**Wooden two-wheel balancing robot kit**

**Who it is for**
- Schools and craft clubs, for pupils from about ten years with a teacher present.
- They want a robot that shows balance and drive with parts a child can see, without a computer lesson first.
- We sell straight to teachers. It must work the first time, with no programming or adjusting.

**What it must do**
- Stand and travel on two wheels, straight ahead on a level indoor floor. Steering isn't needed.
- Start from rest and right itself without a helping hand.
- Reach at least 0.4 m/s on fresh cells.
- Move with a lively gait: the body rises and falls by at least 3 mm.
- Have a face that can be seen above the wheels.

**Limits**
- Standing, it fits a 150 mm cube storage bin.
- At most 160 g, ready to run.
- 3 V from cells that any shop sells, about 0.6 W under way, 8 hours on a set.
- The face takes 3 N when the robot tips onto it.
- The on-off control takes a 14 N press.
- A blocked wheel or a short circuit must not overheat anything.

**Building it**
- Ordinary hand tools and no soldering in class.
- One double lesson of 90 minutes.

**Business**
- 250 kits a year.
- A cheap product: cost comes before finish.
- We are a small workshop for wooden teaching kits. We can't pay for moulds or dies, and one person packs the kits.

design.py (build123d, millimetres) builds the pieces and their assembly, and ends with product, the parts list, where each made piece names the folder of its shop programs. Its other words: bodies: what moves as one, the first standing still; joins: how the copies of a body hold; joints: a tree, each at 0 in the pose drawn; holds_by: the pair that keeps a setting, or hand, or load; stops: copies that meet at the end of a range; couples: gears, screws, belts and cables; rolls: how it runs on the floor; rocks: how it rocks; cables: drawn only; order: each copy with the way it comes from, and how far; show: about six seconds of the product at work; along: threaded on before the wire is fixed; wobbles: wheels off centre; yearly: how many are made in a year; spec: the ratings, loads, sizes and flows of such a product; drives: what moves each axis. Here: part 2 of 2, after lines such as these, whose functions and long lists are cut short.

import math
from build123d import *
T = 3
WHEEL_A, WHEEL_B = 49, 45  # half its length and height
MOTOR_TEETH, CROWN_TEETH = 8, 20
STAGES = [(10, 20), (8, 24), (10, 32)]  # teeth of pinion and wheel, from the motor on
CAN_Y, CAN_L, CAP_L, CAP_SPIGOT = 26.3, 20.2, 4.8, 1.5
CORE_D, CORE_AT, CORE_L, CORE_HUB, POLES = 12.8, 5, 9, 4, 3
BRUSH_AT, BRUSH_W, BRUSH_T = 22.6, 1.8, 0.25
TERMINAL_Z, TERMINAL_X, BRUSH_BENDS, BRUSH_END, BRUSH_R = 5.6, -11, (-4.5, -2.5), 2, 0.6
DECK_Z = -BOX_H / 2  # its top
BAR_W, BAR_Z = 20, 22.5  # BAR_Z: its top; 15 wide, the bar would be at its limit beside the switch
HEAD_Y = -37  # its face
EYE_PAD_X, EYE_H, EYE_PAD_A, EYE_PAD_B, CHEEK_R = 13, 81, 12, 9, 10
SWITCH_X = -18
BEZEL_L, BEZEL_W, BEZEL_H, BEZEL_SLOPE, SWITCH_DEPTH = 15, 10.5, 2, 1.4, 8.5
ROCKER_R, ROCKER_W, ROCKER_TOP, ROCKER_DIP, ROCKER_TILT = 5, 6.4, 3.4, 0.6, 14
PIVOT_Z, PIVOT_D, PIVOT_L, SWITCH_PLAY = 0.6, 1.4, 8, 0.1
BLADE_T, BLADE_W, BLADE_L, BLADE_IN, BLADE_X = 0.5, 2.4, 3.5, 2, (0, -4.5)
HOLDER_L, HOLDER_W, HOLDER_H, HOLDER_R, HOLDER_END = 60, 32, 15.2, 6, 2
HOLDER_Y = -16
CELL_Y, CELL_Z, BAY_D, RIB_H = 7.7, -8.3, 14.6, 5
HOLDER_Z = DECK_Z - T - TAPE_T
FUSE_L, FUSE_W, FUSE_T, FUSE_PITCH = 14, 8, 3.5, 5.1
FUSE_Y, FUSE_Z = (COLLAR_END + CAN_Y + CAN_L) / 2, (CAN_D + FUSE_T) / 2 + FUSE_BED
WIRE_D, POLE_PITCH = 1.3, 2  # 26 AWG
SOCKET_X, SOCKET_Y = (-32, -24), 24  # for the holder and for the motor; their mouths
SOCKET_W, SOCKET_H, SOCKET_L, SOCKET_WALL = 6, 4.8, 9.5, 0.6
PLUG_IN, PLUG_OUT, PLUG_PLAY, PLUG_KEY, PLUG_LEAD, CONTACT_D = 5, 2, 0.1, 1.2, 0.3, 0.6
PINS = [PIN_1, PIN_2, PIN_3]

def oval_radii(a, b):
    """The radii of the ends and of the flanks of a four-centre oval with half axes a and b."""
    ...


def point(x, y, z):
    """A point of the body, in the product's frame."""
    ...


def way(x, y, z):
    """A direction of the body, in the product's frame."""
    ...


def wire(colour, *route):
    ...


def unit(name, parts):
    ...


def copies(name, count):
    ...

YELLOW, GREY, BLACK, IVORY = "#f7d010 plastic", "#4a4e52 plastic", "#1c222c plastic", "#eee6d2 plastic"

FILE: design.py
GEAR_MOTOR = unit("TT gear motor 3 V 0.15 A, 130 motor with 1:48 gearbox and double shaft", {
    "Near gearbox shell": ("ABS", YELLOW, 3.1),
    "Far gearbox shell": ("ABS", YELLOW, 3.1),
    "Gearbox screw": ("mild steel S235", "zinc steel", 0.25),
    "Gear pin": ("steel C45", "steel", 0.25),
    "Crown gear": ("acetal (POM)", IVORY, 0.4),
    "Second gear": ("acetal (POM)", IVORY, 0.4),
    "Third gear": ("acetal (POM)", IVORY, 0.5),
    "Output shaft": ("acetal (POM)", IVORY, 1.9),
    "Motor can": ("steel DC01", "zinc steel", 5.6),
    "Motor bush": ("sintered bronze", "bronze", 0.2),
    "Motor magnet": ("ferrite", "dark grey plastic", 2.3),
    "Motor end cap": ("PA6", BLACK, 1),
    "Motor brush": ("phosphor bronze", "copper", 0.05),
    "Motor strap": ("PVC", "clear", 0.5),
    "Motor rotor": ("electrical steel M400-50A", "steel", 5.2),
    "Motor winding": ("copper", "copper", 0.9),
    "Motor commutator": ("copper", "copper", 0.4),
    "Motor pinion": ("acetal (POM)", IVORY, 0.04),
})
ROCKER_SWITCH = unit("KCD11 rocker switch, on-off, 3 A", {
    "Switch case": ("PA6", BLACK, 1),
    "Switch rocker": ("PA6", BLACK, 0.4),
    "Switch terminal": ("brass C260", "brass", 0.05),
})
CELL_HOLDER = unit("open battery holder 2 x AA, 3 V, with leads", {
    "Cell holder": ("ABS", BLACK, 7),
    "Holder eyelet": ("brass C260", "brass", 0.15),
    "Minus spring": ("spring steel", "nickel", 0.1),
    "Link spring": ("spring steel", "nickel", 0.15),
})
CONNECTOR = unit("PH 2.0 wire-to-wire connector, 2 poles, 2 A", {
    "Lead socket": ("PA6", "white plastic", 0.25),
    "Lead plug": ("PA6", "white plastic", 0.17),
})
GOOGLY_EYE = unit("googly eye 20 mm, self-adhesive", {
    "Eye back": ("PVC", "white plastic", 0.2),
    "Eye dome": ("PET", "clear", 0.15),
    "Pupil": ("PVC", "black plastic", 0.08),
})
GOOGLY_EYE["Pupil"]["rattles"] = True
CELL_HOLDER["Minus spring"]["flexible"] = CELL_HOLDER["Link spring"]["flexible"] = True

ROTOR_COPIES = ["Motor rotor-1", *copies("Motor winding", POLES), "Motor commutator-1", "Motor pinion-1"]
GEAR_MOTOR_COPIES = [
    "Near gearbox shell-1", "Far gearbox shell-1", *copies("Gearbox screw", 2), *copies("Gear pin", 3),
    "Crown gear-1", "Second gear-1", "Third gear-1", "Output shaft-1", "Motor can-1", "Motor bush-1",
    *copies("Motor magnet", 2), "Motor end cap-1", *copies("Motor brush", 2), "Motor strap-1", *ROTOR_COPIES,
]
UP, DOWN, FRONT, REAR, NEAR, FAR = way(0, 0, 1), way(0, 0, -1), way(0, -1, 0), way(0, 1, 0), [1, 0, 0], [-1, 0, 0]
LEAD_X, LEAD_Z = -HOLDER_L / 2, HOLDER_Z + CELL_Z
BLADE_Z, TAG_Y = BAR_Z - SWITCH_DEPTH - BLADE_L, CAN_Y + BRUSH_AT
SOCKET_BACK, PLUG_BACK, POLE_Z = SOCKET_Y - SOCKET_L, SOCKET_Y + PLUG_OUT, DECK_Z + SOCKET_H / 2
CELLS_MINUS, CELLS_PLUS, MOTOR_PLUS, MOTOR_MINUS = [x + side * POLE_PITCH / 2 for x in SOCKET_X for side in (-1, 1)]
BEND = 4.5  # the wires' bend radius
STALL_TORQUE = 0.078  # N m at the axle, on 3 V
END_R, FLANK_R = oval_radii(WHEEL_A, WHEEL_B)
FLANK = int(math.degrees(math.atan2(WHEEL_A - END_R, FLANK_R - WHEEL_B)))  # half the angle of a wheel's flank


def from_holder(row):
    """Out of an eyelet at the holder's far end, and toward the rear."""
    y = HOLDER_Y + row * CELL_Y
    return [((LEAD_X, y, LEAD_Z), (-1, 0, 0)), ((LEAD_X - BEND, y + BEND, LEAD_Z), (0, 1, 0))]


def into_plug(pole_x):
    """From under the deck, through the notch in its rear edge and into the holder's plug."""
    turn_y = PLUG_BACK + 1
    return [((pole_x, turn_y, POLE_Z - 2 * BEND), (0, 1, 0)),
            ((pole_x, turn_y + BEND, POLE_Z - BEND), (0, 0, 1)),
            ((pole_x, turn_y, POLE_Z), (0, -1, 0)),
            ((pole_x, PLUG_BACK, POLE_Z), (0, -1, 0))]


def fuse_leg(side):
    """Both legs of the fuse point to the far side."""
    return -FUSE_L / 2, FUSE_Y + side * FUSE_PITCH / 2, FUSE_Z


def into_fuse(pole_x):
    """Under the deck, round its rear edge and up to the fuse."""
    turn_y = PLUG_BACK + 1
    return [((pole_x - 1.5, 2, DECK_Z - T - WIRE_D), (0, 1, 0)),
            ((pole_x, turn_y, POLE_Z - 2 * BEND), (0, 1, 0)),
            ((pole_x, turn_y + 2 * BEND, POLE_Z), (0, 0, 1)),
            (fuse_leg(1), (1, 0, 0))]


def out_of_fuse(pole_x):
    """Back from the fuse, and from above into the holder's plug."""
    turn_y = PLUG_BACK + 1
    return [(fuse_leg(-1), (-1, 0, 0)),
            ((pole_x, turn_y + BEND, POLE_Z + BEND), (0, 0, -1)),
            ((pole_x, turn_y, POLE_Z), (0, -1, 0)),
            ((pole_x, PLUG_BACK, POLE_Z), (0, -1, 0))]


def switch_lead(pole_x, blade_x):
    """From a socket, up behind the far coupler and over it to a blade of the switch."""
    x = SWITCH_X + blade_x
    return wire("red",
                ((pole_x, SOCKET_BACK, POLE_Z), (0, -1, 0)),
                ((pole_x, SOCKET_BACK - BEND, POLE_Z + BEND), (0, 0, 1)),
                ((x - 1.5, BEND + 1, BLADE_Z - BEND), (0.5, -1, 0.8)),
                ((x, 0, BLADE_Z), (0, -1, 1)))


def motor_lead(colour, pole_x, tag_z):
    return wire(colour,
                ((pole_x, PLUG_BACK, POLE_Z), (0, 1, 0)),
                ((pole_x + 2, TAG_Y - 2 * BEND, (POLE_Z + 2 * tag_z) / 3), (4, 15, tag_z - POLE_Z)),
                ((TERMINAL_X, TAG_Y, tag_z), (1, 0.2, 0)))


product = {
    "name": "Two-wheel balancing robot kit",
    "yearly": 250,
    "pieces": {
        "Wheel": {"folder": "wheel", "material": "MDF", "finish": "MDF"},
        "Deck": {"folder": "deck", "material": "MDF", "finish": "MDF"},
        "Side plate": {"folder": "side_plate", "material": "MDF", "finish": "MDF"},
        "Rear skid": {"folder": "rear_skid", "material": "MDF", "finish": "MDF"},
        "Top bar": {"folder": "top_bar", "material": "MDF", "finish": "MDF"},
        "Head": {"folder": "head", "material": "MDF", "finish": "MDF"},
        "Coupler": {"folder": "coupler", "material": "PETG", "finish": GREY},
        "Motor clamp": {"folder": "motor_clamp", "material": "PETG", "finish": GREY},
        "Clamp screw": {"bought": "ISO7045 M3x10"},
        "Clamp nut": {"bought": "ISO10511 M3"},
        "Cell": {"bought": "CELL AA", "finish": "dark grey paint", "grams": 23},
        "Fuse": {"bought": "resettable PTC fuse MF-R030, 60 V, holds 0.3 A, trips at 0.6 A, sleeved", "material": "PET", "finish": "black plastic", "grams": 0.3},
        "Foam tape": {"bought": "double-sided foam tape 24 x 1.5", "material": "foam", "finish": "black rubber", "grams": 0.3},
        **GEAR_MOTOR, **ROCKER_SWITCH, **CELL_HOLDER, **CONNECTOR, **GOOGLY_EYE,
    },
    "bodies": {
        "frame": ["Deck-1"],
        "wheels": ["Output shaft-1", *copies("Coupler", 2), *copies("Wheel", 2)],
        "third gear": ["Third gear-1"],
        "second gear": ["Second gear-1"],
        "crown gear": ["Crown gear-1"],
        "rotor": ROTOR_COPIES,
        "rocker": ["Switch rocker-1"],
    },
    # The gear motor has no join to the frame: the clamp shuts it in, keys it by its boss and presses it on the deck.
    "joins": [
        *[[plate, side, "glue"] for plate in ("Deck-1", "Top bar-1") for side in copies("Side plate", 2)],
        *[[plate, "Deck-1", "glue"] for plate in ("Head-1", *copies("Rear skid", 2))],
        *[[eye, "Head-1", "glue"] for eye in copies("Eye back", 2)],  # they stick by their own adhesive
        *[[end, "Output shaft-1", "press"] for end in copies("Coupler", 2)],
        # In the workshop, the wheels are driven on to the couplers' shoulders, and locked with cyanoacrylate, which takes on PETG and MDF.
        *[[disc, end, how] for disc, end in zip(copies("Wheel", 2), copies("Coupler", 2)) for how in ("press", "glue")],
        ["Switch case-1", "Top bar-1", "snap"],
        *[[part, "Deck-1", "glue"] for part in copies("Lead socket", 2)],  # a dab of silicone
        ["Fuse-1", "Motor can-1", "glue"],  # a bed of silicone
        *[["Foam tape-1", part, "glue"] for part in ("Deck-1", "Cell holder-1")],  # it sticks by its own adhesive
        *[[battery, "Cell holder-1", "snap"] for battery in copies("Cell", 2)],
    ],
    "joints": [
        {"name": "axle", "type": "hinge", "on": "frame", "moves": "wheels", "at": point(0, 0, 0), "axis": NEAR},
        *[{"name": name, "type": "hinge", "on": "frame", "moves": name, "at": point(0, pin.X, pin.Y), "axis": NEAR}
          for name, pin in zip(("crown gear", "second gear", "third gear"), PINS)],
        {"name": "rotor", "type": "hinge", "on": "frame", "moves": "rotor", "at": point(0, CAN_Y, 0), "axis": way(0, 1, 0)},
        # An over-centre spring inside the switch holds the rocker at either end
        {"name": "switch", "type": "hinge", "on": "frame", "moves": "rocker", "at": point(SWITCH_X, 0, BAR_Z + PIVOT_Z),
         "axis": way(0, 1, 0), "range": [0, 2 * ROCKER_TILT], "holds_by": ["Switch rocker-1", "Switch case-1"]},
    ],
    "stops": [{"joint": "switch", "at": at, "between": ["Switch rocker-1", "Switch case-1"]} for at in (0, 2 * ROCKER_TILT)],
    "couples": [
        {"follows": "third gear", "drive": "axle", "ratio": -STAGES[2][1] / STAGES[2][0], "between": ["Third gear-1", "Output shaft-1"]},
        {"follows": "second gear", "drive": "third gear", "ratio": -STAGES[1][1] / STAGES[1][0], "between": ["Second gear-1", "Third gear-1"]},
        {"follows": "crown gear", "drive": "second gear", "ratio": -STAGES[0][1] / STAGES[0][0], "between": ["Crown gear-1", "Second gear-1"]},
        {"follows": "rotor", "drive": "crown gear", "ratio": CROWN_TEETH / MOTOR_TEETH, "between": ["Motor pinion-1", "Crown gear-1"]},
    ],
    # 125 rpm free at the axle, on 3 V
    "drives": [{"joint": "axle", "by": ["Motor can-1", "Motor rotor-1"], "rated": 0.03, "peak": STALL_TORQUE, "speed": 750, "brake": False}],
    "rolls": {"along": [0, -1, 0], "wheels": [["axle", "Wheel-1"], ["axle", "Wheel-2"]], "driven_by": "axle", "wobbles": True},
    "rocks": {"axis": NEAR, "centre": [0, 0, FLANK_R], "range": [0, FLANK]},
    # One rail: 3 V from two AA cells in series. The motor draws 0.15 A free, 0.2 A under way and 0.8 A stalled.
    # With the fuse's 0.9 ohm a start or a stall draws 0.65 A: a start is over too soon to warm it, a blocked axle trips it.
    # Holder's plus - fuse - plug 1 - switch (3 A, the only stop) - plug 2 - upper motor tag;
    # lower motor tag - plug 2 - plug 1 - holder's minus. The link spring joins the two cells.
    # The maker solders the leads to holder, fuse, switch and motor beforehand; all stay on the frame.
    # The lead up to the fuse wears a second sleeve, which isn't drawn
    "cables": [
        wire("red", *from_holder(-1), *into_fuse(CELLS_PLUS)),
        wire("red", *out_of_fuse(CELLS_PLUS)),
        switch_lead(CELLS_PLUS, BLADE_X[1]),
        switch_lead(MOTOR_PLUS, BLADE_X[0]),
        motor_lead("red", MOTOR_PLUS, TERMINAL_Z),
        motor_lead("black", MOTOR_MINUS, -TERMINAL_Z),
        wire("black",
             ((MOTOR_MINUS, SOCKET_BACK, POLE_Z), (0, -1, 0)),
             (((MOTOR_MINUS + CELLS_MINUS) / 2, SOCKET_BACK - (MOTOR_MINUS - CELLS_MINUS) / 2, POLE_Z), (-1, 0, 0)),
             ((CELLS_MINUS, SOCKET_BACK, POLE_Z), (0, 1, 0))),
        wire("black", *from_holder(1), *into_plug(CELLS_MINUS)),
    ],
    "order": [
        {"put": ["Deck-1"]},
        {"put": GEAR_MOTOR_COPIES, "from": UP, "travel": 30},
        {"put": ["Motor clamp-1"], "from": UP, "travel": 30},
        {"put": copies("Clamp screw", 2), "from": UP, "travel": 30},
        {"put": copies("Clamp nut", 2), "from": DOWN, "travel": 10},
        {"put": copies("Rear skid", 2), "from": DOWN, "travel": 10},
        {"put": ["Side plate-2"], "from": FAR, "travel": 15},
        {"group": "bar", "steps": [
            {"put": ["Top bar-1"]},
            {"put": ["Switch case-1", "Switch rocker-1", *copies("Switch terminal", 2)], "from": UP, "travel": 20},
        ]},
        {"put": ["@bar"], "from": NEAR, "travel": 8},
        {"put": ["Side plate-1"], "from": NEAR, "travel": 15},
        {"put": ["Foam tape-1"], "from": DOWN, "travel": 20},
        {"put": ["Cell holder-1", *copies("Holder eyelet", 3), "Minus spring-1", "Link spring-1"], "from": DOWN, "travel": 25},
        {"put": ["Fuse-1"], "from": UP, "travel": 25},
        {"put": copies("Lead socket", 2), "from": way(0, 1, 1), "travel": 20},
        {"put": copies("Lead plug", 2), "from": REAR, "travel": 15},
        # The workshop joins each wheel to its coupler before packing
        {"group": "near", "steps": [
            {"put": ["Coupler-1"]},
            {"put": ["Wheel-1"], "from": NEAR, "travel": 15},
        ]},
        {"put": ["@near"], "from": NEAR, "travel": 35},
        {"group": "far", "steps": [
            {"put": ["Coupler-2"]},
            {"put": ["Wheel-2"], "from": FAR, "travel": 15},
        ]},
        {"put": ["@far"], "from": FAR, "travel": 35},
        {"put": ["Head-1"], "from": UP, "travel": 15},
        *[{"put": [f"Eye back-{k}", f"Eye dome-{k}", f"Pupil-{k}"], "from": FRONT, "travel": 15} for k in (1, 2)],
        {"put": copies("Cell", 2), "from": DOWN, "travel": 25},
    ],
    "show": [
        {"move": {"switch": 2 * ROCKER_TILT}, "seconds": 0.4},
        {"move": {"axle": 180}, "seconds": 0.45, "steady": True},
        *[{"move": {"axle": 180 * k, "rock": 7 if k % 2 else 14}, "seconds": 0.25, "steady": True} for k in range(2, 7)],
        {"move": {"switch": 0, "axle": 1170, "rock": 25}, "seconds": 0.2, "steady": True},
        {"move": {"axle": 1260, "rock": FLANK}, "seconds": 0.4},
        *[{"move": {"rock": swing}, "seconds": 0.6} for swing in (0, 22, 5, 15, 12)],
    ],
    "spec": {
        "size": [113, None, 128], "grams": 138, "volts": 3, "watts": 0.6, "run_hours": 8,
        "loads": [
            {"joint": "axle", "newton_metres": STALL_TORQUE},
            {"on": "Head-1", "newtons": 3, "way": REAR, "at": point(0, HEAD_Y, DECK_Z + EYE_H)},  # it falls on its face
            {"on": "Switch rocker-1", "newtons": 14, "way": DOWN},
            *[{"on": skid, "newtons": 3, "way": [0, 0, 1]} for skid in copies("Rear skid", 2)],  # they take the kick of a start
        ],
    },
}
